Hi, I'd like us to do a wind-up wooden toy robot, sold as a kit for children of eight and up. They put the wooden robot together at home with nothing more than a bit of wood glue, wind it by hand and watch it march across the table on two feet. Gift and craft shops keep asking for something that's fun to build and then actually does something, without batteries. Plan on 50,000 kits a year.

Their box takes a robot up to 120 mm tall, and I'd like it under 45 g. One full wind should carry it at least 250 mm on a smooth table and last at least 10 seconds. It mustn't topple when one foot is off the ground. The arms should be posable and stay where the child puts them while it walks. Children will keep winding when it's already tight, and that mustn't break anything. They'll also lean on the part they wind it with, so allow for a 15 N downward push there on the finished robot.

It has to pass EN 71-1, so no fingers in moving works and no spikes. The complete kit should cost us no more than €3.50 before the box. We'll probably follow up with other characters, so I don't want to buy a new set of tools every time the look changes. How it's made and who makes it is up to you.

# The design

## What a march across the table asks for

The toy must lift its own weight at every step until the wind runs out. At the 45 g limit it weighs 0.44 N. I choose a crank throw of 1.4 mm; the tilting sole adds up to 1.2 mm at toe or heel. Together they act like a throw of √(1.4² + 1.2²) = 1.84 mm, so the leg shaft needs at most 0.44 × 1.84 = 0.8 N mm before friction.

The other hard cases are the 15 N push on the winding knob, winding past the end, and standing on one foot.

## A wooden shell round a small closed walker

A train cut from the same wood as the body would be charming. But plywood teeth need a module of about 1 mm, and a 36-tooth wheel is then 36 mm across, in a body 29 mm deep inside. A rubber band needs no drum, but it ages and still needs gears and a brake. I therefore put a steel spring and fine moulded gears in a closed case 13 mm wide, which also keeps fingers out of the gears. The child receives this walker finished and builds the shell round it.

The shell is 25 pieces of 2.5 mm plywood in 14 outlines. Front and back share one outline, as do both head plates, and one toothed disc serves eyes and shoulders. Moulding the shell would be cheap per piece, but every new character would need tools. Routing needs none, but leaves round corners in the slots. Laser cutting gives square slots and changes character with a file, so the cost aim and the follow-up kits both point to it.

## Standing on one foot

The case pushes the legs apart: each foot's inner edge is 6.7 mm from the centre plane. Lift one foot and the toy falls inward. Two full soles reaching past the centre would collide. So each foot has only a narrow toe bar and heel bar, reaching 5.8 mm past the centre. Knob, shaft and spring draw the centre of mass about 1 mm to the left, still over the bars.

The bars of the two feet circle round one another. When they pass at the same place, one foot is 2.8 mm higher and the bars are 1.25 mm thick, which leaves 1.55 mm. Just beside that point the tilt of the soles brings them closer, to about 0.8 mm.

## Legs that step and lift

Two eccentrics, half a turn apart, turn in eyes in the legs. A slot in each leg slides on a guide 17 mm above the shaft. The sole is 25.2 mm below the eye, so the foot swings 1.4 × (17 + 25.2) / 17 = 3.5 mm each way. Two steps give 13.9 mm a cycle without slip. The legs are black ABS, and one shape serves both sides.

The eccentrics are acetal, pressed on opposed flats of a 1.5 mm steel axle, so their timing cannot be assembled wrongly.

## Spring and gears

One wind is 7.5 turns. A 36:9 mesh makes that 30 leg cycles. The strip is 0.1 × 4.8 mm and 635 mm long, which gives 0.82 N mm a turn. It is still seven turns from its free shape at the end of the walk, so it gives 5.7 N mm there and 11.8 fully wound. At the leg shaft, 5.7 / 4 = 1.4 N mm is left against the 0.8 needed, before friction.

Fully wound, the strip bears 6 × 11.8 / (4.8 × 0.1²) = 1,475 MPa. Ordinary 1,400 MPa spring steel would set, so I specify C85S+QT of at least 1,800 MPa.

The spring's outer lip sits in one of three raked notches in the drum. Overwound, it should slip to the next at about 20 N mm, an estimate to be tested. A moulded clutch with two springy clicks lets the knob wind while the main gear stands still.

## Keeping the pace down

Without a brake the spring would empty in a burst. Two more meshes, 40:9 and 30:9, bring the step-up to 59 at a star wheel, which rocks a pawl. A bob 3.8 mm across, 6 mm from the pivot, gives the pawl most of its inertia. I expect about two leg cycles a second. Much faster, and a toy this tall may rock itself over.

Gears, clutch and pawl are moulded acetal, which runs well on steel and, greased and lightly loaded, on itself. Case halves and partition are impact polystyrene, cheap and stable. At 50,000 a year the moulds are shared by many kits, and every later character can use the same walker. Moulded bores and journals need ±0.035 mm.

## The leaning child

The knob's grip is centred 35.75 mm from the centre plane. If the case alone held the shaft, 15 N at a lever of 29.25 mm would give about 1,320 MPa in 1.5 mm wire, and bend it. So the shaft passes through a level slot in the left side, 2.1 mm wide. It runs clear there and rests on the wood when pushed. The lever falls to 13 mm and the stress to 15 × 13 / 0.331 = 590 MPa; with the push at the knob's very end it is 760 MPa. The shaft is therefore hardened; its temper is still to be specified, for a yield strength above that.

The side then takes about 27 N. Two plywood forks carry it to the case, the front one most of it. They straddle the case, stand on its top and grip both faces over 17 mm, so the shell cannot roll. A rail closes the pocket from below.

## Arms that stay up

Plain friction in wood changes with the weather. I cut a springy tongue into each side panel instead. Its nose drops into one of 18 notches round the shoulder bush, a step of 20°. Release should take about 10 N mm; an arm weighing under a gram needs far less.

Washer and toothed disc bring the arm 3.15 mm outside the front panel's edge. With neither, it would strike the panel. The left arm meets the knob, so it turns through 332° and not all round.

## Height and blunt ends

The legs rise to 49.5 mm inside the body, and the top plate lies above them at 57.5 mm. That leaves room for a head with antennae under 120 mm. The antennae end in 6.3 mm discs instead of points. Cut plainly, each claw would end in two corners of 63°, so these tips are rounded to a radius of 1 mm.

## Putting it together

In the factory, the spring goes into its drum and the partition closes it. Shaft, clutch and gears follow, with a trace of silicone grease. The second case half goes on and the first half's four pins are heat-staked over it. Guide pin, legs, eccentrics, guides and knob finish the walker. The guide pin is bought: ISO 8740, 1.5 × 20 mm. There are no cables.

At home, the forks go over the case. Each side gets its arm and is plugged on, the left one sliding over the shaft from behind. Rail, back, front, top plate and head follow. Slots are 0.08 mm tight and each tab takes a drop of glue; only the discs behind the arms go on dry. Whether eight-year-olds can press the tight slots home by hand is to be tried before release. Staked case and glued shell are not meant to be reopened.

## Check against the brief

- **Height, 120 mm:** met, 105.9 mm to the antenna tips.
- **Mass, 45 g:** met by estimate, 32 g; dense plywood may bring it to about 37 g.
- **250 mm a wind:** to be tested. Without slip, 30 × 13.9 = 417 mm.
- **10 seconds:** to be tested. Two cycles a second give 15 s.
- **One foot up:** met with the sole flat, as the bars reach 5.8 mm past the centre and the centre of mass lies about 1 mm off it; to be tested walking, since a tilted sole rocks and the pace matters.
- **Arms hold:** to be tested, with a large margin: even 1 g at the full 36 mm reach asks 0.35 N mm of about 10.
- **Overwinding:** to be tested; slip torque depends on lip and notch.
- **15 N on the knob:** to be tested at the knob's end, for the shaft's temper and the forks. The bare walker lacks the side panel's support, so its shaft can be bent before the shell is built; the kit still needs a guard for it until the left side is on.
- **EN 71-1:** to be tested. The closed case, blunt antennae and rounded claws serve it; legs and eccentrics move outside the case, so the gaps round them, and the 6.75 mm behind the knob, must be checked for fingers and closed or widened if they trap one. For spikes, the tips of the claws are the points to watch. They must pass the sharp-point test before any kit is released.
- **€3.50:** not costed; moulds, sheet, cutting, spring and factory work must be priced before tools are ordered. Shared outlines, one sheet thickness, laser cutting without tools and a walker common to all characters serve it.
- **New characters without new tools:** met; only the cutting file and print change.

The tight points are a spring at 82 percent of its minimum strength, the front fork under a leaning child, the fine moulded fits, and slots that rely on even sheet thickness, so they must be cut to each batch's measured sheet.

design.py (build123d, millimetres) builds the pieces and their assembly, and ends with product, the parts list, where each made piece names the folder of its shop programs. Its other words: bodies: what moves as one, the first standing still; joins: how the copies of a body hold; joints: a tree, each at 0 in the pose drawn; flexible: thin and springy; stops: copies that meet at the end of a range; loops: pins that close a linkage; couples: gears, screws, belts and cables; followers: pushed along until they touch; springs: their two ends; order: each copy with the way it comes from, and how far; show: about six seconds of the product at work; set: formed after fitting; along: threaded on before the wire is fixed; pushed: stays until it is moved on; bends: pressed aside as the other moves; limbs: a latch, tab or flap that bends as part of its piece; yearly: how many are made in a year; spec: the ratings, loads, sizes and flows of such a product; drives: what moves each axis; tolerances: datums, sizes and fits that matter, by piece.

FILE: design.py
"""Wind-up wooden robot: a slot-together plywood shell on a clockwork walker."""
from itertools import accumulate
from math import acos, asin, atan, cos, degrees, hypot, pi, radians, sin, tan

from build123d import *


# ---------------------------------------------------------------- plywood shell
PLY = 2.5
GRIP = 0.08  # slots are cut this much smaller than their tabs
LEAD = 0.3  # lead-in on tabs, pins and bores
TAB = 6
BODY_W, BODY_H = 49.5, 50.5
BODY_D = 34
BODY_Z = 7  # lower edge of the panels above the floor
PANEL_R = 0.5
SIDE_X = 21.5  # middle plane of each side panel
SIDE_TABS = (5, 37)  # above the lower edge
TOP_TAB_Y = 8.5
SHAFT_SLOT_W = 2.1  # the winding shaft runs clear in it, and rests on it when the knob is pushed
RAIL_TAB, RAIL_UP = 8, 2.3
RAIL_W, RAIL_WAIST, RAIL_END = 11, 6, 2.5  # its waist passes between the legs
RETAINER_W, RETAINER_R = 4, 2
POCKET_PLAY = 0.2  # under the clockwork and along it; across, the retainers grip it
INSIDE_W, INSIDE_D = 2 * SIDE_X - PLY, BODY_D - 2 * PLY
TOP_Z = BODY_Z + BODY_H + PLY

HEAD_Z = 77.2  # level of the eyes and of the dome's widest line
HEAD_W = 44.5
HEAD_D = 24
TEMPLE_R, TEMPLE_ANGLE = 20, 50  # the dome's side arcs, and where the crown takes over
CHEEK_DROP = 9.5
CHIN_W, CHIN_DROP, CHIN_R = 19.3, 14.3, 1.3
BALL_D, BALL_X, BALL_UP = 6.3, 24.5, 25.5
STALK_L, STALK_ROOT, STALK_TIP, STALK_LEAN = 15, 4.7, 1.7, 36
EYE_X, EYE_TAB = 10.75, 4.5
COG_D, COG_ROOT_D, COG_TEETH, COG_TOOTH = 11.2, 9.4, 12, 1.3
SPACER_H = 7.5
NECK_W, NECK_TAPER = 13.5, 13
NECK_H, NECK_TAB, YOKE_H = 8, 11, 7

SHOULDER_Z = 47.5
BUSH_D, SHOULDER_HOLE = 9.4, 9.6
DETENTS, DETENT_DEPTH, DETENT_FLANK = 18, 0.5, 40  # notches in the bush keep the arm where it is put
TONGUE_L, TONGUE_W, TONGUE_TIP, TONGUE_SLIT = 17, 1.5, 1.5, 1  # a leaf cut in each side; its nose lies in a notch, and lets go at about 10 N mm
NOSE_R, TONGUE_SWING = 0.3, 2
KEY_HEAD, WASHER_D = 12, 11
KEY_STEP, KEY_STEP_W = 0.3, 6  # the bush seats on it, and leaves the side panel this much end play
KEY_PROUD = 0.7
ARM_W, SHOULDER_D, ELBOW_D = 5, 9, 8
ELBOW_AT, CLAW_AT = 12, 30.5
CLAW_D, CLAW_BORE, CLAW_GAP, CLAW_TIP_R = 11, 5.8, 5, 1
RIGHT_RAISE = 37  # above level
LEFT_RAISE = RIGHT_RAISE + 360 / DETENTS
NOSE_ANGLE = (90 - RIGHT_RAISE) % (180 / DETENTS)  # above the rearward level
TONGUE_X = SHOULDER_HOLE / 2 + TONGUE_W / 2  # its middle line, behind the shoulder
LEFT_SWING = [-210.5, 121.3]  # either way round, the left claw comes to the knob

# ---------------------------------------------------------------- feet and legs
FEET_W = 35
FOOT_L = 29
SOLE_T, SOLE_EDGE_T, SOLE_R = 1.3, 1.1, 4
SOLE_TAPER, SOLE_ROUND, BLEND_R = 0.2, 0.7, 0.5
BAR_W, BAR_REACH, BAR_DRAFT = 2.1, 5.8, 0.6  # toe and heel bars reach past the centre line
SHOE_W, SHOE_H, SHOE_R, TOE_R, SHOE_DRAFT = 9, 4.8, 3, 3.4, 2
SHOE_L, SHOE_WALL = 22, 1
LEG_X = 6.7  # inner face of leg and shoe
LEG_T, LEG_L, SHANK_W, ANKLE_W = 2.4, 25.2, 4.6, 8
GUSSET_T, GUSSET_W, GUSSET_H = 1, 2.2, 8
LEG_EYE, LEG_SLOT, LEG_RIM, LEG_FILLET = 5.6, 3.4, 1.4, 1.5
THROW, GUIDE_UP = 1.4, 17  # 14 mm a cycle and 2.8 mm of lift; the legs swing under 5 degrees, so that the toy's rocking stays small
LEG_PLAY = 0.2
ECCENTRIC_FLANGE, GUIDE_FLANGE, FLANGE_T = 7.4, 5.4, 0.9
GUIDE_PIN_D, GUIDE_PIN_L = 1.5, 20  # ISO 8740
LEG_TILT = degrees(atan(THROW / GUIDE_UP))  # mid stride: the right toe and the left heel are down
LEG_Z = LEG_L * cos(radians(LEG_TILT)) + FOOT_L / 2 * sin(radians(LEG_TILT))  # the leg shaft above the floor

# ---------------------------------------------------------------- clockwork
# Its pieces have z across the toy from the centre plane, and x, y rearward and upward from their shaft.
# Journals, teeth, pallets, coils and eccentrics take a trace of silicone grease.
MAIN_MODULE, MODULE = 0.4, 0.3  # from the spring to the legs, and on to the escape wheel
PINION, MAIN_TEETH, LEG_TEETH, MIDDLE_TEETH = 9, 36, 40, 30  # 1:4 to the legs, 1:59 to the escape wheel
PRESSURE_ANGLE, SHIFT = 20, 0.4  # pinions are shifted out and wheels in
PINION_TIP, DEDENDUM, BACKLASH = 1.25, 1.3, 0.12  # in modules; the backlash comes off each tooth
LEG_ANGLE, MIDDLE_ANGLE, ESCAPE_ANGLE, PAWL_ANGLE = 50, -5, -76, 215  # from each shaft to the next
PAWL_REACH, PAWL_SWING = 5.2, 13  # to its pivot, and the most it can rock each way
CASE_W, WALL, RIM_T, CASE_R, CASE_EDGE, DRAFT = 13, 1, 0.9, 1.8, 0.4, 1
CASE_UP, TOWER_W, PARTITION_T = 7.5, 4.6, 0.8
BOSS_D, SOCKET_D, SOCKET_L = 3.4, 1.6, 3
BEARING_D, BEARING_L = 3.4, 1.5  # bosses round the journals' holes
TIGHT, PIN_TIGHT = 0.05, 0.03  # seats in acetal, and the case pins; each is also knurled, grooved or staked
PIN_HEAD, HEAD_T = 2.5, 0.5  # heat-staked ends of the case pins
RUN = 0.08  # journals in their holes; with all play taken up, each mesh keeps a contact ratio over 1
FIT_BAND, SEAT_POSITION = 0.035, 0.12  # moulded journals and bores are held to plus or minus so much, and bearings within such a circle
END_PLAY = 0.15  # each shoulder to its wall
PLAY = 0.1  # small reliefs and lead-ins, and each axial gap on the winding shaft
PIVOT_HOLE = 1.6
GATE_ROOM = 0.5  # a journal's gated end lies so far inside the case
PASS = 0.5  # where a shaft only passes through the partition
WHEEL_T, LAYER_GAP = 1.2, 0.4
COLLAR_D, STEM_D, STEM_DRAFT = 2.7, 2, 0.6
FLAT_AT = 0.5  # on the ends of the leg axle
MAIN_T, MAIN_WEB, MAIN_HUB = 2.1, 0.8, 3.4  # its rim stands clear of the partition by more than a gate's scar
CATCHES, CATCH_R, CATCH_DEPTH, CATCH_RAMP, CATCH_LAND = 12, 5.4, 0.45, 23, 4
CLICK_T, CLICK_W, CLICK_SWEEP, CLICK_ROOT, CLICK_RAMP = 0.9, 1.4, 130, 25, 17
CLICK_BACK = 0.1  # inside the catches' crests: when the knob is forced backward, each click leans on them as an arch
CLICK_PRESS = 0.15  # the clicks are moulded wider than the catches, and press into them
CLICK_R = CATCH_R - CATCH_DEPTH - CLICK_BACK
CLICK_AT = 90 - CLICK_SWEEP - CLICK_ROOT / 2  # of the first click's tip; its root lies on +y
CLUTCH_HUB, CORE_D, SLIT_W = 5, 4.4, 1
STAR_TEETH, STAR_R, STAR_ROOT_R, STAR_ROUND = 7, 3.9, 2.7, 0.25  # shallow, so that no pallet wedges under a friction of 0.6
PALLET, PALLET_KNEE, PALLET_W = (2.15, 2.5), (0.9, 2.9), 0.9
PAWL_HUB = 2.2  # the star's tips pass it with all play taken up
BOB_AT, BOB_D = 6, 3.8  # the pawl's weighted tail sets the pace, slow enough that the tall toy does not rock over
TAIL_ANGLE = 155  # from the fork's middle line; the bob swings between the case's rim and the leg gear
STRIP_T, STRIP_W, HOOK_R = 0.1, 4.8, 0.5
COIL_PITCHES = [0.7] + [0.22] * 19  # at the end of the walk, the first coil stands open and the others lie close
STRIP_MODULUS = 206000  # N/mm2
STRIP_GRADE = "C85S+QT, 1800 to 2000 MPa"
WIND_TURNS, PRELOAD_TURNS = 7.5, 7  # 30 cycles of the legs; after them the spring is still so far from its free shape
LIP_ANGLE, LIP_L = 105, 0.2  # the spring's outer end: overwound, it is drawn out of its notch at about 20 N mm and drops into the next
NOTCHES, NOTCH_ANGLE, NOTCH_DEPTH, NOTCH_FLOOR, NOTCH_RAMP = 3, -10, 0.9, 11, 17  # floor and ramp end so many degrees past the lip's root
SHAFT_D = 1.5  # the wire of the winding shaft and the leg axle
KNOB_X, KNOB_D, KNOB_L, KNOB_HUB_D, KNOB_HUB_L, KNOB_EDGE = -29.5, 6.8, 7.5, 4, 2.5, 0.8
KNOB_TAPER = 0.1  # draft
KNOB_GRIP = 7  # length of shaft in the knob
KNURL_PITCH = 0.3
KNOB_SEAT_D = SHAFT_D - KNURL_PITCH / 2  # its knurl rises to the wire's size, and so passes the spring case's bearing


def polar(radius, angle):
    return Vector(radius * cos(radians(angle)), radius * sin(radians(angle)))


def centres(teeth, module=MODULE):
    """From a wheel's shaft to its pinion's."""
    return module * (teeth + PINION) / 2


LEG_AT = Vector(0, 0)
WIND_AT = LEG_AT - polar(centres(MAIN_TEETH, MAIN_MODULE), LEG_ANGLE)
MIDDLE_AT = LEG_AT + polar(centres(LEG_TEETH), MIDDLE_ANGLE)
ESCAPE_AT = MIDDLE_AT + polar(centres(MIDDLE_TEETH), ESCAPE_ANGLE)
PAWL_AT = ESCAPE_AT + polar(PAWL_REACH, PAWL_ANGLE)
PIVOTS = (MIDDLE_AT, ESCAPE_AT, PAWL_AT)
GUIDE_AT = LEG_AT + Vector(0, GUIDE_UP)
MAIN_TURN = LEG_ANGLE * (1 + PINION / MAIN_TEETH)  # each tooth faces a gap of its mate
MIDDLE_TURN = MIDDLE_ANGLE * (1 + LEG_TEETH / PINION)
ESCAPE_TURN = ESCAPE_ANGLE - (MIDDLE_TURN - ESCAPE_ANGLE) * MIDDLE_TEETH / PINION

CASE_L = INSIDE_D - POCKET_PLAY
CASE_DOWN = LEG_Z - (BODY_Z + RAIL_UP + PLY / 2 + POCKET_PLAY)  # the rail lies just under the case
BOSSES = [(hand * (CASE_L / 2 - CASE_R), y) for y in (CASE_UP - CASE_R, CASE_R - CASE_DOWN) for hand in (-1, 1)]
OUTER, FLOOR, SPLIT = CASE_W / 2, CASE_W / 2 - WALL, PARTITION_T / 2  # faces of a case half and of the partition
THRUST = OUTER - BEARING_L  # inner face of the bearing bosses
FAR = THRUST - 2 * END_PLAY - WHEEL_T  # inner face of the wheels next to the wall
NEAR = FAR - LAYER_GAP  # outer face of the wheels next to the partition
RECESS = NEAR - MAIN_WEB
HUB_X = OUTER + END_PLAY  # inner face of eccentrics and guides
FLANGE_X = LEG_X + LEG_T + END_PLAY
END_X = FLANGE_X + FLANGE_T
SHAFT_END = OUTER + LEAD  # the winding shaft's point lies outside its bearing
WIND_Z = LEG_Z + WIND_AT.Y
RETAINER_Y = -WIND_AT.X + (SHAFT_SLOT_W + PLY) / 2  # the front one's tab shuts the shaft's slot
RETAINER_Z = LEG_Z + CASE_UP
COIL_R = (CORE_D + STRIP_T) / 2
TAB_OFFSET = (SLIT_W - STRIP_T) / 2  # the spring's inner end lies on one wall of the slit
HOOK_ANGLE = degrees(asin((TAB_OFFSET + HOOK_R) / (COIL_R - HOOK_R)))
SLIT_ANGLE = 180 + HOOK_ANGLE  # from the lip
TAB_START = SHAFT_D / 2
TAB_L = (COIL_R - HOOK_R) * cos(radians(HOOK_ANGLE)) - TAB_START
HALF_COILS = list(accumulate((pitch / 2 for pitch in COIL_PITCHES for _ in range(2)), initial=COIL_R))
DRUM_R = HALF_COILS[-1] + STRIP_T / 2
SPRING_BENDS = [(HOOK_R, -90 - HOOK_ANGLE), *((radius, -180) for radius in HALF_COILS), (HOOK_R, LIP_ANGLE)]
STRIP_L = sum(radius * radians(abs(angle)) for radius, angle in SPRING_BENDS)
SPRING_RATE = 2 * pi * STRIP_MODULUS * STRIP_W * STRIP_T**3 / (12 * STRIP_L)  # 0.82 N mm a turn: 11.8 wound, 5.7 at the end of the walk


# ---------------------------------------------------------------- features of the plywood pieces
def tab(width, length=PLY):
    """A tab along +x, with a lead-in."""
    half = width / 2
    Polygon((0, -half), (length - LEAD, -half), (length, LEAD - half), (length, half - LEAD), (length - LEAD, half), (0, half), align=None)


def slot(width, height):
    """The slot that grips a tab of these sizes."""
    Rectangle(width - GRIP, height - GRIP, mode=Mode.SUBTRACT)


def detent(tip_r=0.0):
    """The wedge of the shoulder's notches and of the nose that lies in one: on +x, pointing at the pivot."""
    tip, depth = BUSH_D / 2 - DETENT_DEPTH, 1.5 * DETENT_DEPTH
    half = depth / tan(radians(DETENT_FLANK))
    with BuildSketch(mode=Mode.PRIVATE) as wedge:
        Polygon((tip, 0), (tip + depth, -half), (tip + depth, half), align=None)
        if tip_r:
            fillet(vertices().sort_by(Axis.X)[0], tip_r)
    return wedge.sketch


def both_edges(span, height=0):
    """Places on a left and a right edge, pointing outward."""
    return Locations(Location((span / 2, height), 0), Location((-span / 2, height), 180))


ON_BASE = (Align.CENTER, Align.MIN)
UPWARD = (Align.CENTER, Align.CENTER, Align.MIN)


# ---------------------------------------------------------------- plywood pieces
def make_panel():
    """Front and back of the body."""
    with BuildPart() as panel:
        with BuildSketch():
            RectangleRounded(BODY_W, BODY_H, PANEL_R, align=ON_BASE)
            for height in SIDE_TABS:
                with both_edges(2 * SIDE_X, height):
                    slot(PLY, TAB)
            with Locations((0, RAIL_UP)):
                slot(RAIL_TAB, PLY)
        extrude(amount=PLY / 2, both=True)
    return panel.part


def make_right_side():
    with BuildPart() as side:
        with BuildSketch():
            Rectangle(INSIDE_D, BODY_H, align=ON_BASE)
            for height in SIDE_TABS:
                with both_edges(INSIDE_D, height):
                    tab(TAB)
            with Locations(*(Location((y, BODY_H), 90) for y in (-TOP_TAB_Y, TOP_TAB_Y))):
                tab(TAB)
            with both_edges(2 * RETAINER_Y, WIND_Z - BODY_Z):
                slot(PLY, TAB)
            with Locations((0, SHOULDER_Z - BODY_Z)):
                Circle(SHOULDER_HOLE / 2, mode=Mode.SUBTRACT)
            with Locations((TONGUE_X, SHOULDER_Z - BODY_Z - TONGUE_L)):  # the detent's tongue
                Rectangle(TONGUE_W + 2 * TONGUE_SLIT, TONGUE_L + TONGUE_TIP + TONGUE_SLIT, align=ON_BASE, mode=Mode.SUBTRACT)
                Rectangle(TONGUE_W, TONGUE_L + TONGUE_TIP, align=ON_BASE)
            fillet(edges().filter_by(GeomType.CIRCLE).vertices().filter_by(lambda v: v.X > 0), NOSE_R)  # no notch catches on the hole's two lips
            with Locations(Location((0, SHOULDER_Z - BODY_Z), NOSE_ANGLE)):
                add(detent(NOSE_R))
        extrude(amount=PLY / 2, both=True)
    return side.part


def make_left_side():
    """Slides over the winding shaft behind the fitted knob; a retainer's tab then shuts the slot, which backs the shaft all round."""
    with BuildPart() as side:
        add(make_right_side())
        with BuildSketch():
            with Locations((-INSIDE_D / 2, WIND_Z - BODY_Z)):
                SlotCenterToCenter(INSIDE_D + 2 * WIND_AT.X, SHAFT_SLOT_W)
        extrude(amount=PLY, both=True, mode=Mode.SUBTRACT)
    return side.part


def make_top_plate():
    with BuildPart() as plate:
        with BuildSketch():
            Rectangle(INSIDE_W + 2 * PLY, INSIDE_D)
            with GridLocations(2 * SIDE_X, 2 * TOP_TAB_Y, 2, 2):  # notches
                Rectangle(PLY + GRIP, TAB - GRIP, mode=Mode.SUBTRACT)
            slot(NECK_TAB, PLY)
        extrude(amount=PLY / 2, both=True)
    return plate.part


def make_lower_rail():
    """Closes the motor pocket from below."""
    with BuildPart() as rail:
        with BuildSketch():
            Rectangle(INSIDE_D, RAIL_W)
            with Locations((0, RAIL_W / 2), (0, -RAIL_W / 2)):
                SlotOverall(INSIDE_D - 2 * RAIL_END, RAIL_W - RAIL_WAIST, mode=Mode.SUBTRACT)
            with both_edges(INSIDE_D):
                tab(RAIL_TAB)
        extrude(amount=PLY / 2, both=True)
    return rail.part


def make_motor_retainer():
    """A fork that grips both faces of the case and sets the shell's weight on it"""
    drop = RETAINER_Z - WIND_Z
    with BuildPart() as retainer:
        with BuildSketch():
            with Locations((0, -drop)):
                Rectangle(CASE_W + 2 * RETAINER_W, drop + RETAINER_W, align=ON_BASE)
                Rectangle(INSIDE_W, TAB + 2 * LEAD)
            fillet(vertices().filter_by(lambda v: abs(v.X) < CASE_W and v.Y > -drop), RETAINER_R)
            with both_edges(INSIDE_W, -drop):
                tab(TAB)
            Rectangle(CASE_W - GRIP, drop + TAB, align=(Align.CENTER, Align.MAX), mode=Mode.SUBTRACT)
            mouth = vertices().group_by(Axis.Y)[0].sort_by(Axis.X)[1:-1]
            chamfer(mouth, 2 * LEAD)
        extrude(amount=PLY / 2, both=True)
    return retainer.part


def make_neck():
    rise, span = HEAD_Z - TOP_Z, 2 * EYE_X - PLY
    with BuildPart() as neck:
        with BuildSketch():
            Trapezoid(NECK_W, NECK_H, 90 - NECK_TAPER, align=ON_BASE)
            Rectangle(NECK_W - 2 * NECK_H * tan(radians(NECK_TAPER)), rise, align=ON_BASE)
            with Locations(Location((0, 0), -90)):
                tab(NECK_TAB)
            with Locations((0, rise)):  # yoke between the head spacers
                Rectangle(span, YOKE_H)
            with both_edges(span, rise):
                tab(EYE_TAB)
        extrude(amount=PLY / 2, both=True)
    return neck.part


def make_head_plate():
    """Face and back of the head: dome, chin and both antennae in one outline."""
    cheek = degrees(asin(CHEEK_DROP / TEMPLE_R))
    with BuildPart() as plate:
        with BuildSketch():
            with BuildLine():
                right = CenterArc((HEAD_W / 2 - TEMPLE_R, 0), TEMPLE_R, -cheek, cheek + TEMPLE_ANGLE)
                left = CenterArc((TEMPLE_R - HEAD_W / 2, 0), TEMPLE_R, 180 - TEMPLE_ANGLE, cheek + TEMPLE_ANGLE)
                TangentArc(right @ 1, left @ 0, tangent=right % 1)
                Line(left @ 1, right @ 0)
            make_face()
            with Locations((0, -CHIN_DROP)):
                RectangleRounded(CHIN_W, CHIN_DROP, CHIN_R, align=ON_BASE)
            with Locations(*(Location((hand * BALL_X, BALL_UP), -hand * STALK_LEAN) for hand in (-1, 1))):
                Circle(BALL_D / 2)
                Polygon((-STALK_ROOT / 2, -STALK_L), (STALK_ROOT / 2, -STALK_L), (STALK_TIP / 2, 0), (-STALK_TIP / 2, 0), align=None)
            with both_edges(2 * EYE_X):
                slot(PLY, EYE_TAB)
        extrude(amount=PLY / 2, both=True)
    return plate.part


def make_head_spacer():
    """Its long tab goes through the face and carries an eye."""
    span = HEAD_D - 2 * PLY
    with BuildPart() as spacer:
        with BuildSketch():
            Rectangle(span, SPACER_H)
            with Locations(Location((-span / 2, 0), 180)):
                tab(EYE_TAB, 2 * PLY)
            with Locations((span / 2, 0)):
                tab(EYE_TAB)
            slot(PLY, EYE_TAB)  # for the neck
        extrude(amount=PLY / 2, both=True)
    return spacer.part


def make_cog():
    """The toothed disc of the eyes and shoulders."""
    with BuildPart() as cog:
        with BuildSketch():
            Circle(COG_ROOT_D / 2)
            with PolarLocations(COG_D / 2, COG_TEETH):
                Rectangle(COG_D - COG_ROOT_D, COG_TOOTH, align=(Align.MAX, Align.CENTER))
            slot(PLY, EYE_TAB)
        extrude(amount=PLY / 2, both=True)
    return cog.part


def make_shoulder_bush():
    """The arm's journal, notched for the nose of the side panel's tongue"""
    with BuildPart() as bush:
        with BuildSketch():
            Circle(BUSH_D / 2)
            with PolarLocations(0, DETENTS, start_angle=180 / DETENTS):
                add(detent(), mode=Mode.SUBTRACT)
            slot(PLY, EYE_TAB)
        extrude(amount=PLY / 2, both=True)
    return bush.part


def make_shoulder_washer():
    """Holds the arm out past the front panel's edge"""
    with BuildPart() as washer:
        with BuildSketch():
            Circle(WASHER_D / 2)
            slot(PLY, EYE_TAB)
        extrude(amount=PLY / 2, both=True)
    return washer.part


def make_arm():
    with BuildPart() as arm:
        with BuildSketch():
            Circle(SHOULDER_D / 2)
            Rectangle(ARM_W, CLAW_AT, align=ON_BASE)
            with Locations((0, ELBOW_AT)):
                Circle(ELBOW_D / 2)
            with Locations((0, CLAW_AT)):
                Circle(CLAW_D / 2)
                Circle(CLAW_BORE / 2, mode=Mode.SUBTRACT)
                Rectangle(CLAW_GAP, CLAW_D, align=ON_BASE, mode=Mode.SUBTRACT)
            fillet(vertices().group_by(Axis.Y)[-1], CLAW_TIP_R)  # no sharp points on the claw
            slot(PLY, EYE_TAB)
        extrude(amount=PLY / 2, both=True)
    return arm.part


def make_arm_key():
    """Carries bush, washer, cog and arm, pushed home against its step."""
    with BuildPart() as key:
        with BuildSketch():
            RectangleRounded(PLY, KEY_HEAD, PANEL_R, align=(Align.MAX, Align.CENTER))
            Rectangle(2 * KEY_STEP, KEY_STEP_W)
            tab(EYE_TAB, KEY_STEP + 4 * PLY + KEY_PROUD)
        extrude(amount=PLY / 2, both=True)
    return key.part


# ---------------------------------------------------------------- features of the clockwork
def level(z):
    return Plane.XY.offset(z)


def rod(diameter, start, end, lead=0.0, mode=Mode.ADD):
    """A round length along z; lead chamfers its end."""
    way, r = (1 if end > start else -1), diameter / 2
    tip = [(r, end - way * abs(lead)), (r - lead, end)] if lead else [(r, end)]
    profile = Face(Wire.make_polygon([(x, 0, z) for x, z in [(0, start), (r, start), *tip, (0, end)]]))
    add(Solid.revolve(profile, 360, Axis.Z), mode=mode)


def bore(diameter, start, mouth, lead=LEAD):
    """A hole along z, with a lead-in at its mouth."""
    rod(diameter, start, mouth, -lead, Mode.SUBTRACT)


def coring(diameter, floor, mouth):
    """A drafted hole along z, of this diameter at its floor."""
    depth = abs(mouth - floor)
    cone = Solid.make_cone(diameter / 2, diameter / 2 + depth * tan(radians(DRAFT)), depth, Plane((0, 0, floor), z_dir=(0, 0, mouth - floor)))
    add(cone, mode=Mode.SUBTRACT)


def involute(teeth, module):
    """The outline of a wheel or pinion, with a tooth on +x."""
    shift = SHIFT if teeth == PINION else -SHIFT
    pressure, pitch_r = radians(PRESSURE_ANGLE), module * teeth / 2
    base_r, root_r = pitch_r * cos(pressure), pitch_r - module * (DEDENDUM - shift)
    tip_r = pitch_r + module * (PINION_TIP if teeth == PINION else 1 + shift)
    thickness = module * (pi / 2 + 2 * shift * tan(pressure) - BACKLASH)

    def half(r):
        roll = acos(min(base_r / r, 1))
        return degrees(thickness / (2 * pitch_r) + tan(pressure) - pressure - tan(roll) + roll)

    start_r, step = max(base_r, root_r + module / 3), 360 / teeth
    flank = (start_r, (start_r + tip_r) / 2, tip_r)
    with BuildSketch(mode=Mode.PRIVATE) as outline:
        with BuildLine():
            for at in (k * step for k in range(teeth)):
                for hand in (-1, 1):
                    ThreePointArc(*(polar(r, at + hand * half(r)) for r in flank))
                CenterArc((0, 0), tip_r, at - half(tip_r), 2 * half(tip_r))
                ThreePointArc(polar(start_r, at + half(start_r)), polar(root_r, at + step / 2), polar(start_r, at + step - half(start_r)))
        make_face()
    return outline.sketch


def gear(teeth, start, end, module=MODULE):
    extrude(involute(teeth, module).moved(Location((0, 0, start))), amount=abs(end - start), dir=(0, 0, end - start))


def stem_top(top):
    return STEM_D + 2 * (top + THRUST - END_PLAY) * tan(radians(STEM_DRAFT))


def pivots(bottom, top, gated=1):
    """Below the wheels a stem through the partition, above them a shoulder, and a journal into each case wall, shorter on the gated side."""
    shoulder = THRUST - END_PLAY
    with Locations((0, 0, -shoulder)):
        Cone(STEM_D / 2, stem_top(bottom) / 2, shoulder + bottom, align=UPWARD)
    rod(STEM_D, top, shoulder)
    for hand in (-1, 1):
        rod(PIVOT_HOLE - RUN, hand * shoulder, hand * (OUTER - (GATE_ROOM if hand == gated else 2 * PLAY)), 2 * PLAY)


def case_outline(inset=0.0):
    """The case seen from the side: a box with a tower for the guide pin."""
    with BuildSketch(mode=Mode.PRIVATE) as outline:
        with Locations((0, inset - CASE_DOWN)):
            RectangleRounded(CASE_L - 2 * inset, CASE_DOWN + CASE_UP - 2 * inset, CASE_R - inset, align=ON_BASE)
        with Locations(GUIDE_AT / 2):
            SlotCenterToCenter(GUIDE_UP, TOWER_W - 2 * inset, rotation=90)
        roots = [v for v in vertices() if abs(v.X) < TOWER_W and abs(v.Y - CASE_UP + inset) < PLAY]
        fillet(roots, WALL + inset)
    return outline.sketch


def drum_outline():
    """The spring's chamber: a round wall with raked notches for the lip."""
    step, nose = 360 / NOTCHES, HOOK_R - STRIP_T / 2
    with BuildSketch(mode=Mode.PRIVATE) as outline:
        with BuildLine():
            for at in (NOTCH_ANGLE - k * step for k in range(NOTCHES)):
                mouth = JernArc(polar(DRUM_R, at), polar(1, at - 90), nose, LIP_ANGLE)
                flank_end = mouth @ 1 + (mouth % 1) * (NOTCH_DEPTH - nose - PLAY)
                Polyline(mouth @ 1, flank_end, polar(DRUM_R + NOTCH_DEPTH, at - NOTCH_FLOOR), polar(DRUM_R, at - NOTCH_RAMP))
                CenterArc((0, 0), DRUM_R, at - step, step - NOTCH_RAMP)
        make_face()
    return outline.sketch


def case_half(*lands):
    """A tray with its corner bosses and bearings; lands are further round places, as (centre, diameter), that stand up to the rim."""
    rim = Location((0, 0, SPLIT))
    with BuildPart(mode=Mode.PRIVATE) as half:
        extrude(case_outline().moved(rim), amount=OUTER - SPLIT, taper=DRAFT)
        fillet(faces().sort_by(Axis.Z)[-1].edges(), CASE_EDGE)
        with BuildSketch(level(SPLIT)):  # the room between rim and bosses, its corners rounded
            add(case_outline(RIM_T + CASE_EDGE))
            for at, diameter in (*((at, BOSS_D) for at in (*BOSSES, GUIDE_AT)), *lands):
                with Locations(at):
                    Circle(diameter / 2 + CASE_EDGE, mode=Mode.SUBTRACT)
            offset(faces().sort_by(SortBy.AREA)[-1], amount=CASE_EDGE)
        extrude(amount=FLOOR - SPLIT, taper=DRAFT, mode=Mode.SUBTRACT)
        fillet(edges().filter_by_position(Axis.Z, FLOOR - PLAY, FLOOR + PLAY), LEAD)
        with Locations(*PIVOTS):
            rod(BEARING_D, FLOOR, THRUST)
            bore(PIVOT_HOLE, OUTER, THRUST, PLAY)
        with Locations(GUIDE_AT):
            bore(GUIDE_PIN_D, SPLIT, OUTER)
            coring(GUIDE_PIN_D + PLAY, OUTER - SOCKET_L, SPLIT)
    return half.part


# ---------------------------------------------------------------- clockwork pieces
def make_gear_case():
    """The right half of the case"""
    with BuildPart() as case:
        add(case_half())
        with Locations(WIND_AT, LEG_AT):
            rod(BEARING_D, FLOOR, THRUST)
            bore(SHAFT_D + RUN, OUTER, THRUST, PLAY)
        with Locations(*BOSSES):
            bore(SOCKET_D, OUTER, SPLIT, 2 * PLAY)
            coring(SOCKET_D + PLAY, SPLIT + SOCKET_L, OUTER)
    return case.part


def make_spring_case(staked=True):
    """The left half of the case, with the spring's drum; its pins go through the other half and are staked over it"""
    root = SOCKET_D + PIN_TIGHT
    tip = root - 2 * (OUTER - SOCKET_L) * tan(radians(DRAFT))
    behind_notches = [(WIND_AT + polar(DRUM_R, NOTCH_ANGLE - NOTCH_FLOOR / 2 + k * 360 / NOTCHES), 2 * (NOTCH_DEPTH + RIM_T)) for k in range(NOTCHES)]
    with BuildPart() as case:
        add(case_half((WIND_AT, 2 * (DRUM_R + RIM_T)), (LEG_AT, BEARING_D + 2 * PLAY), *behind_notches).mirror(Plane.XY))
        extrude(drum_outline().moved(Location(WIND_AT - Vector(0, 0, FLOOR))), amount=FLOOR - SPLIT, dir=(0, 0, 1), taper=-DRAFT / 2, mode=Mode.SUBTRACT)
        with Locations(WIND_AT):
            bore(SHAFT_D + RUN, -OUTER, -FLOOR, PLAY)
        bore(SHAFT_D + RUN, -OUTER, -THRUST, PLAY)
        coring(SHAFT_D + RUN + 2 * PLAY, -THRUST, -SPLIT)
        with Locations(*BOSSES):
            rod(root, -SPLIT, SOCKET_L)
            with Locations((0, 0, SOCKET_L)):
                Cone(root / 2, tip / 2, OUTER - SOCKET_L, align=UPWARD)
            if staked:
                rod(PIN_HEAD, OUTER, OUTER + HEAD_T, PLAY)
            else:
                rod(tip, OUTER, OUTER + HEAD_T * (PIN_HEAD / tip) ** 2, LEAD)
            coring(SOCKET_D, -SPLIT - WALL, -OUTER)
    return case.part


def make_partition():
    """The lid of the spring's drum; the shafts only pass through it"""
    with BuildPart() as partition:
        with BuildSketch():
            add(case_outline())
            for places, diameter in ((BOSSES, SOCKET_D + 2 * PLAY), (PIVOTS, STEM_D + PASS + PLAY), ([WIND_AT], CLUTCH_HUB + PASS),
                                     ([LEG_AT], SHAFT_D + PASS), ([GUIDE_AT], GUIDE_PIN_D + PASS)):
                with Locations(*places):
                    Circle(diameter / 2, mode=Mode.SUBTRACT)
        extrude(amount=SPLIT, both=True)
    return partition.part


def make_winding_shaft():
    """Plain wire, hardened, knurled under the knob and the clutch; the knurls are rolled but not drawn"""
    with BuildPart() as shaft:
        rod(SHAFT_D, 0, SHAFT_END, 2 * PLAY)
        rod(SHAFT_D, 0, KNOB_X - PLAY, (SHAFT_D - KNOB_SEAT_D) / 2)
        rod(KNOB_SEAT_D, KNOB_X, KNOB_X - KNOB_GRIP, 2 * PLAY)
    return shaft.part


def make_leg_axle():
    """Steel wire through both walls, knurled under its gear; opposed flats set the eccentrics half a turn apart"""
    with BuildPart() as axle:
        for hand in (-1, 1):
            rod(SHAFT_D, 0, hand * END_X, 2 * PLAY)
            with Locations((-hand * (FLAT_AT + SHAFT_D / 2), 0, hand * (HUB_X + END_X) / 2)):
                Box(SHAFT_D, SHAFT_D, END_X - HUB_X, mode=Mode.SUBTRACT)
    return axle.part


def make_knob():
    rim, hub, end = KNOB_D / 2, KNOB_HUB_D / 2, -KNOB_HUB_L - KNOB_L
    with BuildPart() as knob:
        with BuildSketch(Plane.XZ):
            Polygon((0, end), (rim - KNOB_TAPER, end), (rim, -KNOB_HUB_L - KNOB_EDGE), (rim - KNOB_EDGE, -KNOB_HUB_L),
                    (hub, -KNOB_HUB_L), (hub - KNOB_TAPER / 2, 0), (0, 0), align=None)
            fillet(vertices().group_by(Axis.Y)[0].sort_by(Axis.X)[-1], KNOB_EDGE)
        revolve(axis=Axis.Z)
        bore(KNOB_SEAT_D - TIGHT, -KNOB_GRIP, 0)
    return knob.part


def make_mainspring():
    """A flat spiral, hooked in the core and lipped into a notch of the drum, as it lies at the end of the walk"""
    with BuildPart() as spring:
        with BuildSketch():
            with BuildLine():
                start = Vector(TAB_START, -TAB_OFFSET).rotate(Axis.Z, SLIT_ANGLE)
                strip = PolarLine(start, TAB_L, SLIT_ANGLE)
                for radius, angle in SPRING_BENDS:
                    strip = JernArc(strip @ 1, strip % 1, radius, angle)
                PolarLine(strip @ 1, LIP_L, direction=strip % 1)
            trace(line_width=STRIP_T)
        extrude(amount=STRIP_W / 2, both=True)
    return spring.part


def make_clutch():
    """Two springy clicks for the main gear, and the slit core on which the spring winds"""
    inner, tip, root = CLICK_R - CLICK_T, CATCH_R + CLICK_PRESS, CLICK_SWEEP + CLICK_ROOT
    with BuildPart() as clutch:
        with BuildSketch(level(RECESS - 2 * PLAY)):
            Circle(CLUTCH_HUB / 2)
            for at in (CLICK_AT, CLICK_AT + 180):
                with BuildLine():
                    Polyline(polar(inner, at), polar(tip, at), polar(tip, at + CATCH_LAND), polar(CLICK_R, at + CLICK_RAMP))
                    CenterArc((0, 0), CLICK_R, at + CLICK_RAMP, CLICK_SWEEP - CLICK_RAMP)
                    Line(polar(CLICK_R, at + CLICK_SWEEP), polar(CLICK_R, at + root))  # a flat keeps the gate's scar clear of the catches
                    Polyline(polar(CLICK_R, at + root), polar(CORE_D / 2, at + root), polar(CORE_D / 2, at + CLICK_SWEEP), polar(inner, at + CLICK_SWEEP))
                    CenterArc((0, 0), inner, at, CLICK_SWEEP)
                make_face()
            fillet(vertices().filter_by(lambda v: abs(hypot(v.X, v.Y) - inner) < PLAY), LEAD)
        extrude(amount=-CLICK_W)
        rod(CLUTCH_HUB, -SPLIT, RECESS - PLAY)
        with BuildSketch(level(-SPLIT).rotated((0, 0, NOTCH_ANGLE + SLIT_ANGLE - MAIN_TURN))):  # the spring hooks round one lip of the slit
            Circle(CORE_D / 2)
            Rectangle(CORE_D, SLIT_W, align=(Align.MIN, Align.CENTER), mode=Mode.SUBTRACT)
            fillet(vertices().group_by(Axis.X)[-1], HOOK_R - STRIP_T / 2)
        extrude(amount=SPLIT + PLAY - FLOOR)
        bore(SHAFT_D - TIGHT, -FLOOR, RECESS - PLAY)
    return clutch.part


def make_main_gear():
    """Loose on the winding shaft, with a ring of catches in its face"""
    crest, step = CATCH_R - CATCH_DEPTH, 360 / CATCHES
    with BuildPart() as wheel:
        gear(MAIN_TEETH, NEAR - MAIN_T, NEAR, MAIN_MODULE)
        with BuildSketch(level(RECESS)):
            catch = ((crest, 0), (CATCH_R, 0), (CATCH_R, CATCH_LAND), (crest, CATCH_RAMP))
            Polygon(*(polar(r, CLICK_AT + k * step + angle) for k in range(CATCHES) for r, angle in catch), align=None)
        extrude(amount=MAIN_WEB - MAIN_T, mode=Mode.SUBTRACT)
        rod(MAIN_HUB, NEAR, THRUST - PLAY)
        bore(SHAFT_D + RUN, THRUST, RECESS, PLAY)
    return wheel.part


def make_leg_gear():
    """Pinion and wheel, pressed on the leg axle's knurl"""
    with BuildPart() as wheel:
        gear(LEG_TEETH, FAR, FAR + WHEEL_T)
        gear(PINION, NEAR - MAIN_T, FAR, MAIN_MODULE)
        rod(BEARING_D, FAR + WHEEL_T, THRUST - END_PLAY)
        rod(COLLAR_D, NEAR - MAIN_T, SPLIT + END_PLAY)
        bore(SHAFT_D - TIGHT, SPLIT, THRUST - END_PLAY)
    return wheel.part


def make_middle_gear():
    """The second double gear"""
    with BuildPart() as shaft:
        gear(MIDDLE_TEETH, NEAR - WHEEL_T, NEAR)
        gear(PINION, NEAR, FAR + WHEEL_T)
        pivots(NEAR - WHEEL_T, FAR + WHEEL_T, gated=-1)
    return shaft.part


def make_escape_wheel():
    """A star wheel with its pinion"""
    pinion_end = NEAR - WHEEL_T - LEAD
    with BuildPart() as wheel:
        with BuildSketch(level(FAR)):
            first = PAWL_ANGLE - ESCAPE_TURN
            Polygon(*(polar((STAR_R, STAR_ROOT_R)[k % 2], first + k * 180 / STAR_TEETH) for k in range(2 * STAR_TEETH)), align=None)
            fillet(vertices(), STAR_ROUND)
        extrude(amount=WHEEL_T)
        gear(PINION, pinion_end, FAR)
        pivots(pinion_end, FAR + WHEEL_T)
    return wheel.part


def make_pawl():
    """The fork that the star wheel must rock to and fro"""
    with BuildPart() as pawl:
        with BuildSketch(level(FAR)):
            Circle(PAWL_HUB / 2)
            for hand in (-1, 1):
                knee, nose = (Vector(x, hand * y) for x, y in (PALLET_KNEE, PALLET))
                SlotCenterPoint(knee / 2, knee, PALLET_W)
                SlotCenterPoint((knee + nose) / 2, nose, PALLET_W)
            Rectangle(BOB_AT, WHEEL_T, rotation=TAIL_ANGLE, align=(Align.MIN, Align.CENTER))
            with Locations(polar(BOB_AT, TAIL_ANGLE)):
                Circle(BOB_D / 2)
        extrude(amount=WHEEL_T)
        pivots(FAR, FAR + WHEEL_T)
    return pawl.part


def make_eccentric():
    """Turns in the leg's eye; its flange keeps the leg on"""
    with BuildPart() as eccentric:
        with Locations((THROW, 0)):
            rod(LEG_EYE - LEG_PLAY, FLANGE_X, HUB_X, PLAY)
            rod(ECCENTRIC_FLANGE, FLANGE_X, END_X)
        with BuildSketch(level(HUB_X)):
            Circle((SHAFT_D - TIGHT) / 2)
            with Locations((TIGHT / 2 - FLAT_AT, 0)):
                Rectangle(SHAFT_D, SHAFT_D, align=(Align.MAX, Align.CENTER), mode=Mode.SUBTRACT)
        extrude(amount=END_X - HUB_X, mode=Mode.SUBTRACT)
    return eccentric.part


def make_leg_guide():
    """A flanged bush on the guide pin, on which the leg's slot slides"""
    with BuildPart() as guide:
        rod(LEG_SLOT - LEG_PLAY, FLANGE_X, HUB_X, PLAY)
        rod(GUIDE_FLANGE, FLANGE_X, END_X)
        bore(GUIDE_PIN_D - TIGHT, END_X, HUB_X, 2 * PLAY)
    return guide.part


def shoe(inset, base):
    """A dome on an upright inner face, widest at base above the underside of the sole."""
    with BuildPart(mode=Mode.PRIVATE) as dome:
        with BuildSketch(Plane.YZ.offset(LEG_X + inset)):
            with Locations((0, base - LEG_L)):
                RectangleRounded(SHOE_L - 2 * inset, 2 * (SHOE_H - base - inset), TOE_R - inset)
        extrude(amount=SHOE_W - 2 * inset, taper=SHOE_DRAFT)
        fillet(faces().sort_by(Axis.X)[-1].edges(), SHOE_R - inset)
        split(bisect_by=level(-LEG_L))
    return dome.part


def shoe_hollow():
    """Cores the shoe out from below"""
    lean = Plane((LEG_X + SHOE_WALL + PLAY, 0, -LEG_L), z_dir=(1, 0, -tan(radians(SHOE_DRAFT))))
    return shoe(SHOE_WALL, 0).split(lean)


def make_leg():
    """Leg, shoe and sole with its two inward bars; alike front and back, so that one shape serves both sides."""
    out, toe, floor = FEET_W / 2, FOOT_L / 2, -LEG_L
    with BuildPart() as leg:
        with BuildSketch(level(floor)):  # sole; it narrows and thins outward, for draft
            Polygon((LEG_X, -toe), (out, SOLE_TAPER - toe), (out, toe - SOLE_TAPER), (LEG_X, toe), align=None)
            fillet(vertices().group_by(Axis.X)[-1], SOLE_R)
        extrude(amount=SHOE_H)
        split(bisect_by=Plane((LEG_X, 0, floor + SOLE_T), z_dir=(SOLE_T - SOLE_EDGE_T, 0, out - LEG_X)), keep=Keep.BOTTOM)
        fillet(faces().sort_by(Axis.Z)[-1].edges().sort_by(Axis.X)[1:], SOLE_ROUND)
        with BuildSketch(Plane.YZ.offset(LEG_X)):  # toe and heel bars
            with both_edges(FOOT_L - BAR_W - PLAY, floor):
                RectangleRounded(BAR_W, 2 * SOLE_T - PLAY, SOLE_ROUND)
        extrude(amount=-LEG_X - BAR_REACH, taper=BAR_DRAFT)
        fillet(faces().group_by(Axis.X)[0].edges(), BLEND_R)
        split(bisect_by=level(floor))
        add(shoe(0, SOLE_EDGE_T))
        fillet(edges(Select.NEW).filter_by(lambda edge: edge.center().X > LEG_X + PLAY and edge.center().Z > floor + PLAY), BLEND_R)
        add(shoe_hollow(), mode=Mode.SUBTRACT)
        ankle = floor + SHOE_H - WALL
        with BuildSketch(Plane.YZ.offset(LEG_X)):  # shank with eye and guide slot
            Circle(LEG_EYE / 2 + LEG_RIM)
            Polygon((-SHANK_W / 2, 0), (-SHANK_W / 2, ankle + GUSSET_H), (-ANKLE_W / 2, ankle), (ANKLE_W / 2, ankle), (SHANK_W / 2, ankle + GUSSET_H), (SHANK_W / 2, 0), align=None)
            top = GUIDE_UP + THROW + LEAD
            with Locations((0, top / 2)):
                SlotCenterToCenter(top, LEG_SLOT + 2 * LEG_RIM, rotation=90)
            fillet(vertices().filter_by(lambda v: abs(v.Y) > WALL and abs(hypot(v.X, v.Y) - LEG_EYE / 2 - LEG_RIM) < PLAY), LEG_FILLET)
            Circle(LEG_EYE / 2, mode=Mode.SUBTRACT)
            with Locations((0, GUIDE_UP)):
                SlotCenterToCenter(2 * (THROW + LEAD), LEG_SLOT, rotation=90, mode=Mode.SUBTRACT)
        extrude(amount=LEG_T)
        with BuildSketch(Plane.XZ):  # gusset
            Polygon((LEG_X + LEG_T, ankle), (LEG_X + LEG_T + GUSSET_W, ankle), (LEG_X + LEG_T, ankle + GUSSET_H), align=None)
        extrude(amount=GUSSET_T / 2, both=True)
    return leg.part


def make_guide_pin():
    """ISO 8740 grooved pin; its three ridges bite into case and guides, and are not drawn"""
    with BuildPart() as pin:
        rod(GUIDE_PIN_D, GUIDE_PIN_L / 2, 0, 2 * PLAY)
        rod(GUIDE_PIN_D, GUIDE_PIN_L / 2, GUIDE_PIN_L, 2 * PLAY)
    return pin.part


# ---------------------------------------------------------------- places
def sideways(x, y, z, turn=0.0):
    """A place whose z runs across the toy, turned about it."""
    return Location(Plane((x, y, z), (0, 1, 0), (1, 0, 0))) * Rot(0, 0, turn)


def upright(x, y, z):
    """A place whose z points to the front."""
    return Location(Plane((x, y, z), (1, 0, 0), (0, -1, 0)))


def on_shaft(at, turn=0.0, x=0.0):
    return sideways(x, at.X, LEG_Z + at.Y, turn)


def shoulder(hand, out):
    """A place on an arm's key, so far out from the middle of its bush."""
    return sideways(hand * (SIDE_X + KEY_STEP / 2 + out), 0, SHOULDER_Z, 90 - (RIGHT_RAISE if hand > 0 else LEFT_RAISE))


def point(at, x=0.0):
    return [x, at.X, LEG_Z + at.Y]

if __name__ == "__main__":
    panel, head_plate, cog = make_panel(), make_head_plate(), make_cog()
    retainer, spacer, washer, arm, key = make_motor_retainer(), make_head_spacer(), make_shoulder_washer(), make_arm(), make_arm_key()
    eccentric, guide, leg, bush = make_eccentric(), make_leg_guide(), make_leg(), make_shoulder_bush()
    hands = (-1, 1)  # left, right
    left_right = (Rot(0, 0, 180), Rot(0, 0, 0))
    assembly = Compound(children=[
        upright(0, (PLY - BODY_D) / 2, BODY_Z) * panel,  # Body panel-1
        upright(0, (BODY_D - PLY) / 2, BODY_Z) * panel,  # Body panel-2
        sideways(-SIDE_X, 0, BODY_Z) * make_left_side(),  # Left side-1
        sideways(SIDE_X, 0, BODY_Z) * make_right_side(),  # Right side-1
        Location((0, 0, TOP_Z - PLY / 2)) * make_top_plate(),  # Top plate-1
        Location((0, 0, BODY_Z + RAIL_UP), 90) * make_lower_rail(),  # Lower rail-1
        *[upright(0, y, RETAINER_Z) * retainer for y in (-RETAINER_Y, RETAINER_Y)],  # Motor retainer
        upright(0, 0, TOP_Z) * make_neck(),  # Neck-1
        *[sideways(hand * EYE_X, 0, HEAD_Z) * spacer for hand in hands],  # Head spacer
        upright(0, (PLY - HEAD_D) / 2, HEAD_Z) * head_plate,  # Face plate-1
        upright(0, (HEAD_D - PLY) / 2, HEAD_Z) * head_plate,  # Rear head plate-1
        *[upright(hand * EYE_X, -(HEAD_D + PLY) / 2, HEAD_Z) * cog for hand in hands],  # Eye cog
        *[shoulder(hand, -PLY / 2 - KEY_STEP) * Rot(0, -90 * hand, 0) * key for hand in hands],  # Arm key
        *[shoulder(hand, 0) * bush for hand in hands],  # Shoulder bush
        *[shoulder(hand, PLY) * washer for hand in hands],  # Shoulder washer
        *[shoulder(hand, 2 * PLY) * cog for hand in hands],  # Shoulder cog
        *[shoulder(hand, 3 * PLY) * arm for hand in hands],  # Arm
        on_shaft(LEG_AT) * make_gear_case(),  # Gear case-1
        on_shaft(LEG_AT) * make_partition(),  # Partition-1
        on_shaft(LEG_AT) * make_spring_case(),  # Spring case-1
        on_shaft(WIND_AT) * make_winding_shaft(),  # Winding shaft-1
        on_shaft(WIND_AT, x=KNOB_X) * make_knob(),  # Knob-1
        on_shaft(WIND_AT, NOTCH_ANGLE, -(SPLIT + FLOOR) / 2) * make_mainspring(),  # Mainspring-1
        on_shaft(WIND_AT, MAIN_TURN) * make_clutch(),  # Clutch-1
        on_shaft(WIND_AT, MAIN_TURN) * make_main_gear(),  # Main gear-1
        on_shaft(LEG_AT) * make_leg_axle(),  # Leg axle-1
        on_shaft(LEG_AT) * make_leg_gear(),  # Leg gear-1
        on_shaft(MIDDLE_AT, MIDDLE_TURN) * make_middle_gear(),  # Middle gear-1
        on_shaft(ESCAPE_AT, ESCAPE_TURN) * make_escape_wheel(),  # Escape wheel-1
        on_shaft(PAWL_AT, PAWL_ANGLE - 180) * make_pawl(),  # Pawl-1
        on_shaft(GUIDE_AT, x=-GUIDE_PIN_L / 2) * make_guide_pin(),  # Guide pin-1
        *[side * on_shaft(LEG_AT) * eccentric for side in left_right],  # Eccentric
        *[side * on_shaft(GUIDE_AT) * guide for side in left_right],  # Leg guide
        *[side * Location((0, THROW, LEG_Z), (LEG_TILT, 0, 0)) * leg for side in left_right],  # Leg
    ])

GREEN, BARE, WHITE = "#84c237 paint", "plywood", "#f0f0ec plastic"  # the sheet is printed before it is cut, and on its face only
TAN, RUST, BROWN = "oak", "teak", "walnut"
ACETAL = "acetal (POM)"
X = [1, 0, 0]
LEFT, RIGHT, FRONT, BACK, ABOVE = [-1, 0, 0], [1, 0, 0], [0, -1, 0], [0, 1, 0], [0, 0, 1]
FULL_WIND, SHOW_WIND = 360 * WIND_TURNS, 450
STEP_UP = MAIN_TEETH * LEG_TEETH * MIDDLE_TEETH / PINION**3  # from the spring to the escape wheel


def plywood(folder, finish):
    return {"folder": folder, "material": "plywood", "finish": finish}


def hinge(name, on, moves, at, **more):
    return {"name": name, "type": "hinge", "on": on, "moves": moves, "at": at, "axis": X, **more}


def put(way, travel, *copies):
    return {"put": list(copies), "from": way, "travel": travel}


def close_fit(at, z, **more):
    return {"at": [at.X, at.Y, z], "size": [-FIT_BAND, FIT_BAND], **more}


def bearings(hand):
    """A case half is measured from its rim and the two bearings that lie furthest apart."""
    z = hand * (FLOOR + OUTER) / 2
    return {"datums": [[0, RIM_T / 2 - CASE_DOWN, hand * SPLIT], [WIND_AT.X, WIND_AT.Y, z], [ESCAPE_AT.X, ESCAPE_AT.Y, z]],
            "features": [close_fit(at, z, position=SEAT_POSITION) for at in (WIND_AT, LEG_AT, *PIVOTS)]}


def tongue(side, hand):
    root, reach = SHOULDER_Z - TONGUE_L, (TONGUE_W + TONGUE_SLIT) / 2
    box = [[TONGUE_X - reach - DETENT_DEPTH / 2, root - BODY_Z, -PLY], [TONGUE_X + reach, SHOULDER_Z - BODY_Z + TONGUE_TIP + TONGUE_SLIT / 2, PLY]]
    return {"name": f"{side} tongue", "of": f"{side.capitalize()} side-1", "box": box, "at": [hand * SIDE_X, TONGUE_X, root], "axis": LEFT, "range": [0, TONGUE_SWING]}


def side_with_arm(name, n, outward):
    inward = [-v for v in outward]
    key = {"group": f"key {n}", "steps": [{"put": [f"Arm key-{n}"]}, put(outward, 12, f"Shoulder bush-{n}")]}
    return {"group": name, "steps": [{"put": [f"{name.capitalize()}-1"]}, key, put(inward, 15, f"@key {n}"),
                                     *(put(outward, 12, f"{piece}-{n}") for piece in ("Shoulder washer", "Shoulder cog", "Arm"))]}


product = {
    "name": "Wind-up wooden toy robot",
    "yearly": 50000,
    "pieces": {
        "Body panel": plywood("body_panel", GREEN),
        "Left side": plywood("left_side", GREEN),
        "Right side": plywood("right_side", GREEN),
        "Top plate": plywood("top_plate", RUST),
        "Lower rail": plywood("lower_rail", BROWN),
        "Motor retainer": plywood("motor_retainer", BARE),
        "Neck": plywood("neck", "#33470f paint"),
        "Head spacer": plywood("head_spacer", BROWN),
        "Face plate": plywood("head_plate", GREEN),
        "Rear head plate": plywood("head_plate", BARE),
        "Eye cog": plywood("cog", "#dfd272 paint"),
        "Shoulder cog": plywood("cog", BROWN),
        "Shoulder bush": plywood("shoulder_bush", BARE),
        "Shoulder washer": plywood("shoulder_washer", BROWN),
        "Arm key": plywood("arm_key", BARE),
        "Arm": plywood("arm", TAN),
        "Gear case": {"folder": "gear_case", "material": "HIPS", "finish": WHITE},
        "Partition": {"folder": "partition", "material": "HIPS", "finish": WHITE},
        "Spring case": {"folder": "spring_case", "material": "HIPS", "finish": WHITE, "set": True},
        "Winding shaft": {"folder": "winding_shaft", "material": "bolt steel 23MnB4", "finish": "nickel"},
        "Knob": {"folder": "knob", "material": ACETAL, "finish": "#e4e5e9 plastic"},
        "Mainspring": {"folder": "mainspring", "material": "spring steel", "finish": "blackened steel", "flexible": True},
        "Clutch": {"folder": "clutch", "material": ACETAL, "finish": WHITE, "flexible": True},  # only its two clicks bend
        "Main gear": {"folder": "main_gear", "material": ACETAL, "finish": WHITE},
        "Leg axle": {"folder": "leg_axle", "material": "bolt steel 23MnB4", "finish": "nickel"},
        "Leg gear": {"folder": "leg_gear", "material": ACETAL, "finish": WHITE},
        "Middle gear": {"folder": "middle_gear", "material": ACETAL, "finish": WHITE},
        "Escape wheel": {"folder": "escape_wheel", "material": ACETAL, "finish": WHITE},
        "Pawl": {"folder": "pawl", "material": ACETAL, "finish": WHITE},
        "Eccentric": {"folder": "eccentric", "material": ACETAL, "finish": WHITE},
        "Leg guide": {"folder": "leg_guide", "material": ACETAL, "finish": WHITE},
        "Leg": {"folder": "leg", "material": "ABS", "finish": "#1c2028 plastic"},
        "Guide pin": {"bought": f"grooved pin ISO 8740 {GUIDE_PIN_D} x {GUIDE_PIN_L}", "material": "steel", "finish": "zinc steel"},
    },
    "bodies": {
        "frame": ["Body panel-1", "Gear case-1"],
        "main gear": ["Main gear-1"],
        "arbor": ["Winding shaft-1", "Clutch-1", "Knob-1"],
        "leg shaft": ["Leg axle-1", "Leg gear-1", "Eccentric-1", "Eccentric-2"],
        "middle gear": ["Middle gear-1"],
        "escape wheel": ["Escape wheel-1"],
        "pawl": ["Pawl-1"],
        "left leg": ["Leg-1"],
        "right leg": ["Leg-2"],
        "left arm": ["Arm key-1", "Shoulder bush-1", "Shoulder washer-1", "Shoulder cog-1", "Arm-1"],
        "right arm": ["Arm key-2", "Shoulder bush-2", "Shoulder washer-2", "Shoulder cog-2", "Arm-2"],
    },
    "joins": [
        *([a, b, "glue"] for a, b in [  # each tab is snug in its slot, and takes a drop of wood glue
            *((side, other) for side in ("Left side-1", "Right side-1")
              for other in ("Body panel-1", "Body panel-2", "Top plate-1", "Motor retainer-1", "Motor retainer-2")),
            ("Lower rail-1", "Body panel-1"), ("Lower rail-1", "Body panel-2"), ("Neck-1", "Top plate-1"),
            *((f"Head spacer-{n}", other) for n in (1, 2) for other in ("Neck-1", "Face plate-1", "Rear head plate-1", f"Eye cog-{n}")),
            *((f"Arm key-{n}", f"Arm-{n}") for n in (1, 2))]),  # bush, washer and cog go on dry, shut in behind the arm
        ["Spring case-1", "Gear case-1", "stake"],
        *(["Leg axle-1", other, "press"] for other in ("Leg gear-1", "Eccentric-1", "Eccentric-2")),
        *(["Winding shaft-1", other, "press"] for other in ("Clutch-1", "Knob-1")),
        *(["Guide pin-1", f"Leg guide-{n}", "press"] for n in (1, 2)),
    ],
    "joints": [
        hinge("run", "frame", "main gear", point(WIND_AT, NEAR)),
        # The ratchet itself has no end: the range is one wind, until the spring is tight and its lip slips
        hinge("wind", "main gear", "arbor", point(WIND_AT, NEAR), range=[0, FULL_WIND], holds_by=["Clutch-1", "Main gear-1"]),
        hinge("leg shaft", "frame", "leg shaft", point(LEG_AT)),
        hinge("middle gear", "frame", "middle gear", point(MIDDLE_AT, NEAR)),
        hinge("escape wheel", "frame", "escape wheel", point(ESCAPE_AT, NEAR)),
        hinge("pawl", "frame", "pawl", point(PAWL_AT, NEAR), range=[-PAWL_SWING, PAWL_SWING]),
        hinge("left leg", "leg shaft", "left leg", [-LEG_X - LEG_T / 2, -THROW, LEG_Z]),
        hinge("right leg", "leg shaft", "right leg", [LEG_X + LEG_T / 2, THROW, LEG_Z]),
        hinge("left shoulder", "frame", "left arm", [-SIDE_X, 0, SHOULDER_Z], range=LEFT_SWING, holds_by=["Shoulder bush-1", "Left side-1"]),
        hinge("right shoulder", "frame", "right arm", [SIDE_X, 0, SHOULDER_Z], holds_by=["Shoulder bush-2", "Right side-1"]),
    ],
    "stops": [{"joint": "left shoulder", "at": at, "between": ["Arm-1", "Knob-1"]} for at in LEFT_SWING],
    # The mainspring is the only source of power: rated is its torque half wound, peak fully wound; the pawl holds it to 30 rpm.
    "drives": [{"joint": "run", "by": ["Mainspring-1", "Main gear-1"], "speed": 180,
                "rated": SPRING_RATE * (PRELOAD_TURNS + WIND_TURNS / 2) / 1000, "peak": SPRING_RATE * (PRELOAD_TURNS + WIND_TURNS) / 1000}],
    "loops": [{"between": [name, "frame"], "type": "slot", "at": point(GUIDE_AT, hand * (LEG_X + LEG_T / 2)), "axis": X, "along": [0, -hand * THROW, GUIDE_UP]}
              for name, hand in (("left leg", -1), ("right leg", 1))],
    # The power runs from the main gear to the escape wheel, which sets the pace; the shafts are counted back from it
    "couples": [
        {"follows": "middle gear", "drive": "escape wheel", "ratio": -PINION / MIDDLE_TEETH, "between": ["Middle gear-1", "Escape wheel-1"]},
        {"follows": "leg shaft", "drive": "middle gear", "ratio": -PINION / LEG_TEETH, "between": ["Leg gear-1", "Middle gear-1"]},
        {"follows": "run", "drive": "leg shaft", "ratio": -PINION / MAIN_TEETH, "between": ["Main gear-1", "Leg gear-1"]},
    ],
    "limbs": [tongue("left", -1), tongue("right", 1)],
    "followers": [{"joint": "pawl", "between": ["Pawl-1", "Escape wheel-1"], "pushed": True},
                  {"joint": "left tongue", "between": ["left tongue", "Shoulder bush-1"], "toward": -1},
                  {"joint": "right tongue", "between": ["right tongue", "Shoulder bush-2"], "toward": -1}],
    "bends": [["Clutch-1", "Main gear-1"]],
    "springs": [{"copy": "Mainspring-1",
                 "from": ["frame", point(WIND_AT + Vector(DRUM_R + HOOK_R, -HOOK_R).rotate(Axis.Z, NOTCH_ANGLE), -(SPLIT + FLOOR) / 2)],
                 "to": ["arbor", point(WIND_AT + Vector(TAB_START, -TAB_OFFSET).rotate(Axis.Z, NOTCH_ANGLE + SLIT_ANGLE), -(SPLIT + FLOOR) / 2)]}],
    "order": [
        {"put": ["Spring case-1"]},
        put(RIGHT, 20, "Mainspring-1"),  # wound down in a sleeve and pushed out of it into the drum, which holds it
        put(RIGHT, 20, "Partition-1"),
        {"group": "arbor", "steps": [{"put": ["Winding shaft-1"]}, put(RIGHT, 15, "Clutch-1"), put(RIGHT, 8, "Main gear-1")]},
        put(RIGHT, 50, "@arbor"),  # the core's slit goes over the spring's hook
        put(RIGHT, 20, "Middle gear-1"),
        put(RIGHT, 20, "Escape wheel-1"),
        put(RIGHT, 20, "Pawl-1"),
        {"group": "axle", "steps": [{"put": ["Leg axle-1"]}, put(RIGHT, 12, "Leg gear-1")]},
        put(RIGHT, 25, "@axle"),
        put(RIGHT, 20, "Gear case-1"),  # over the greased train; then the four pins are staked
        put(RIGHT, 20, "Guide pin-1"),
        put(RIGHT, 30, "Leg-2"),
        put(RIGHT, 15, "Eccentric-2", "Leg guide-2"),
        put(LEFT, 45, "Leg-1"),
        put(LEFT, 35, "Eccentric-1", "Leg guide-1"),
        put(LEFT, 10, "Knob-1"),  # the walker is finished here; the buyer builds the shell round it
        put(ABOVE, 35, "Motor retainer-1", "Motor retainer-2"),
        side_with_arm("right side", 2, RIGHT),
        put(RIGHT, 10, "@right side"),
        side_with_arm("left side", 1, LEFT),
        {"put": ["@left side"], "path": [[-3, 0, 0], [0, 40, 0]]},
        put(FRONT, 40, "Lower rail-1"),
        put(BACK, 10, "Body panel-2"),
        put(FRONT, 25, "Body panel-1"),
        {"group": "head", "steps": [{"put": ["Neck-1"]}, put(LEFT, 8, "Head spacer-1"), put(RIGHT, 8, "Head spacer-2"),
                                    put(BACK, 8, "Rear head plate-1"), put(FRONT, 10, "Face plate-1"), put(FRONT, 8, "Eye cog-1", "Eye cog-2")]},
        put(ABOVE, 25, "Top plate-1"),
        put(ABOVE, 25, "@head"),
    ],
    "tolerances": {
        "Gear case": bearings(1),
        "Spring case": bearings(-1),
        "Main gear": {"features": [close_fit(Vector(0, 0), NEAR)]},
        "Eccentric": {"features": [close_fit(Vector(0, 0), (HUB_X + END_X) / 2)]},
        **{name: {"features": [close_fit(Vector((PIVOT_HOLE - RUN) / 2, 0), hand * FLOOR) for hand in (-1, 1)]} for name in ("Middle gear", "Escape wheel", "Pawl")},
    },
    "spec": {
        "loads": [{"on": "Knob-1", "newtons": 15, "way": [0, 0, -1]}],  # a finger's push
        "grams": 32,
        "size": [None, None, 106],
    },
    "show": [
        {"move": {"left shoulder": 60, "right shoulder": -40}, "seconds": 0.8},
        {"move": {"wind": SHOW_WIND}, "seconds": 1.2},
        {"move": {"escape wheel": SHOW_WIND * STEP_UP}, "seconds": 3.2, "steady": True},
        {"move": {"left shoulder": 0, "right shoulder": 0}, "seconds": 0.8},
    ],
}
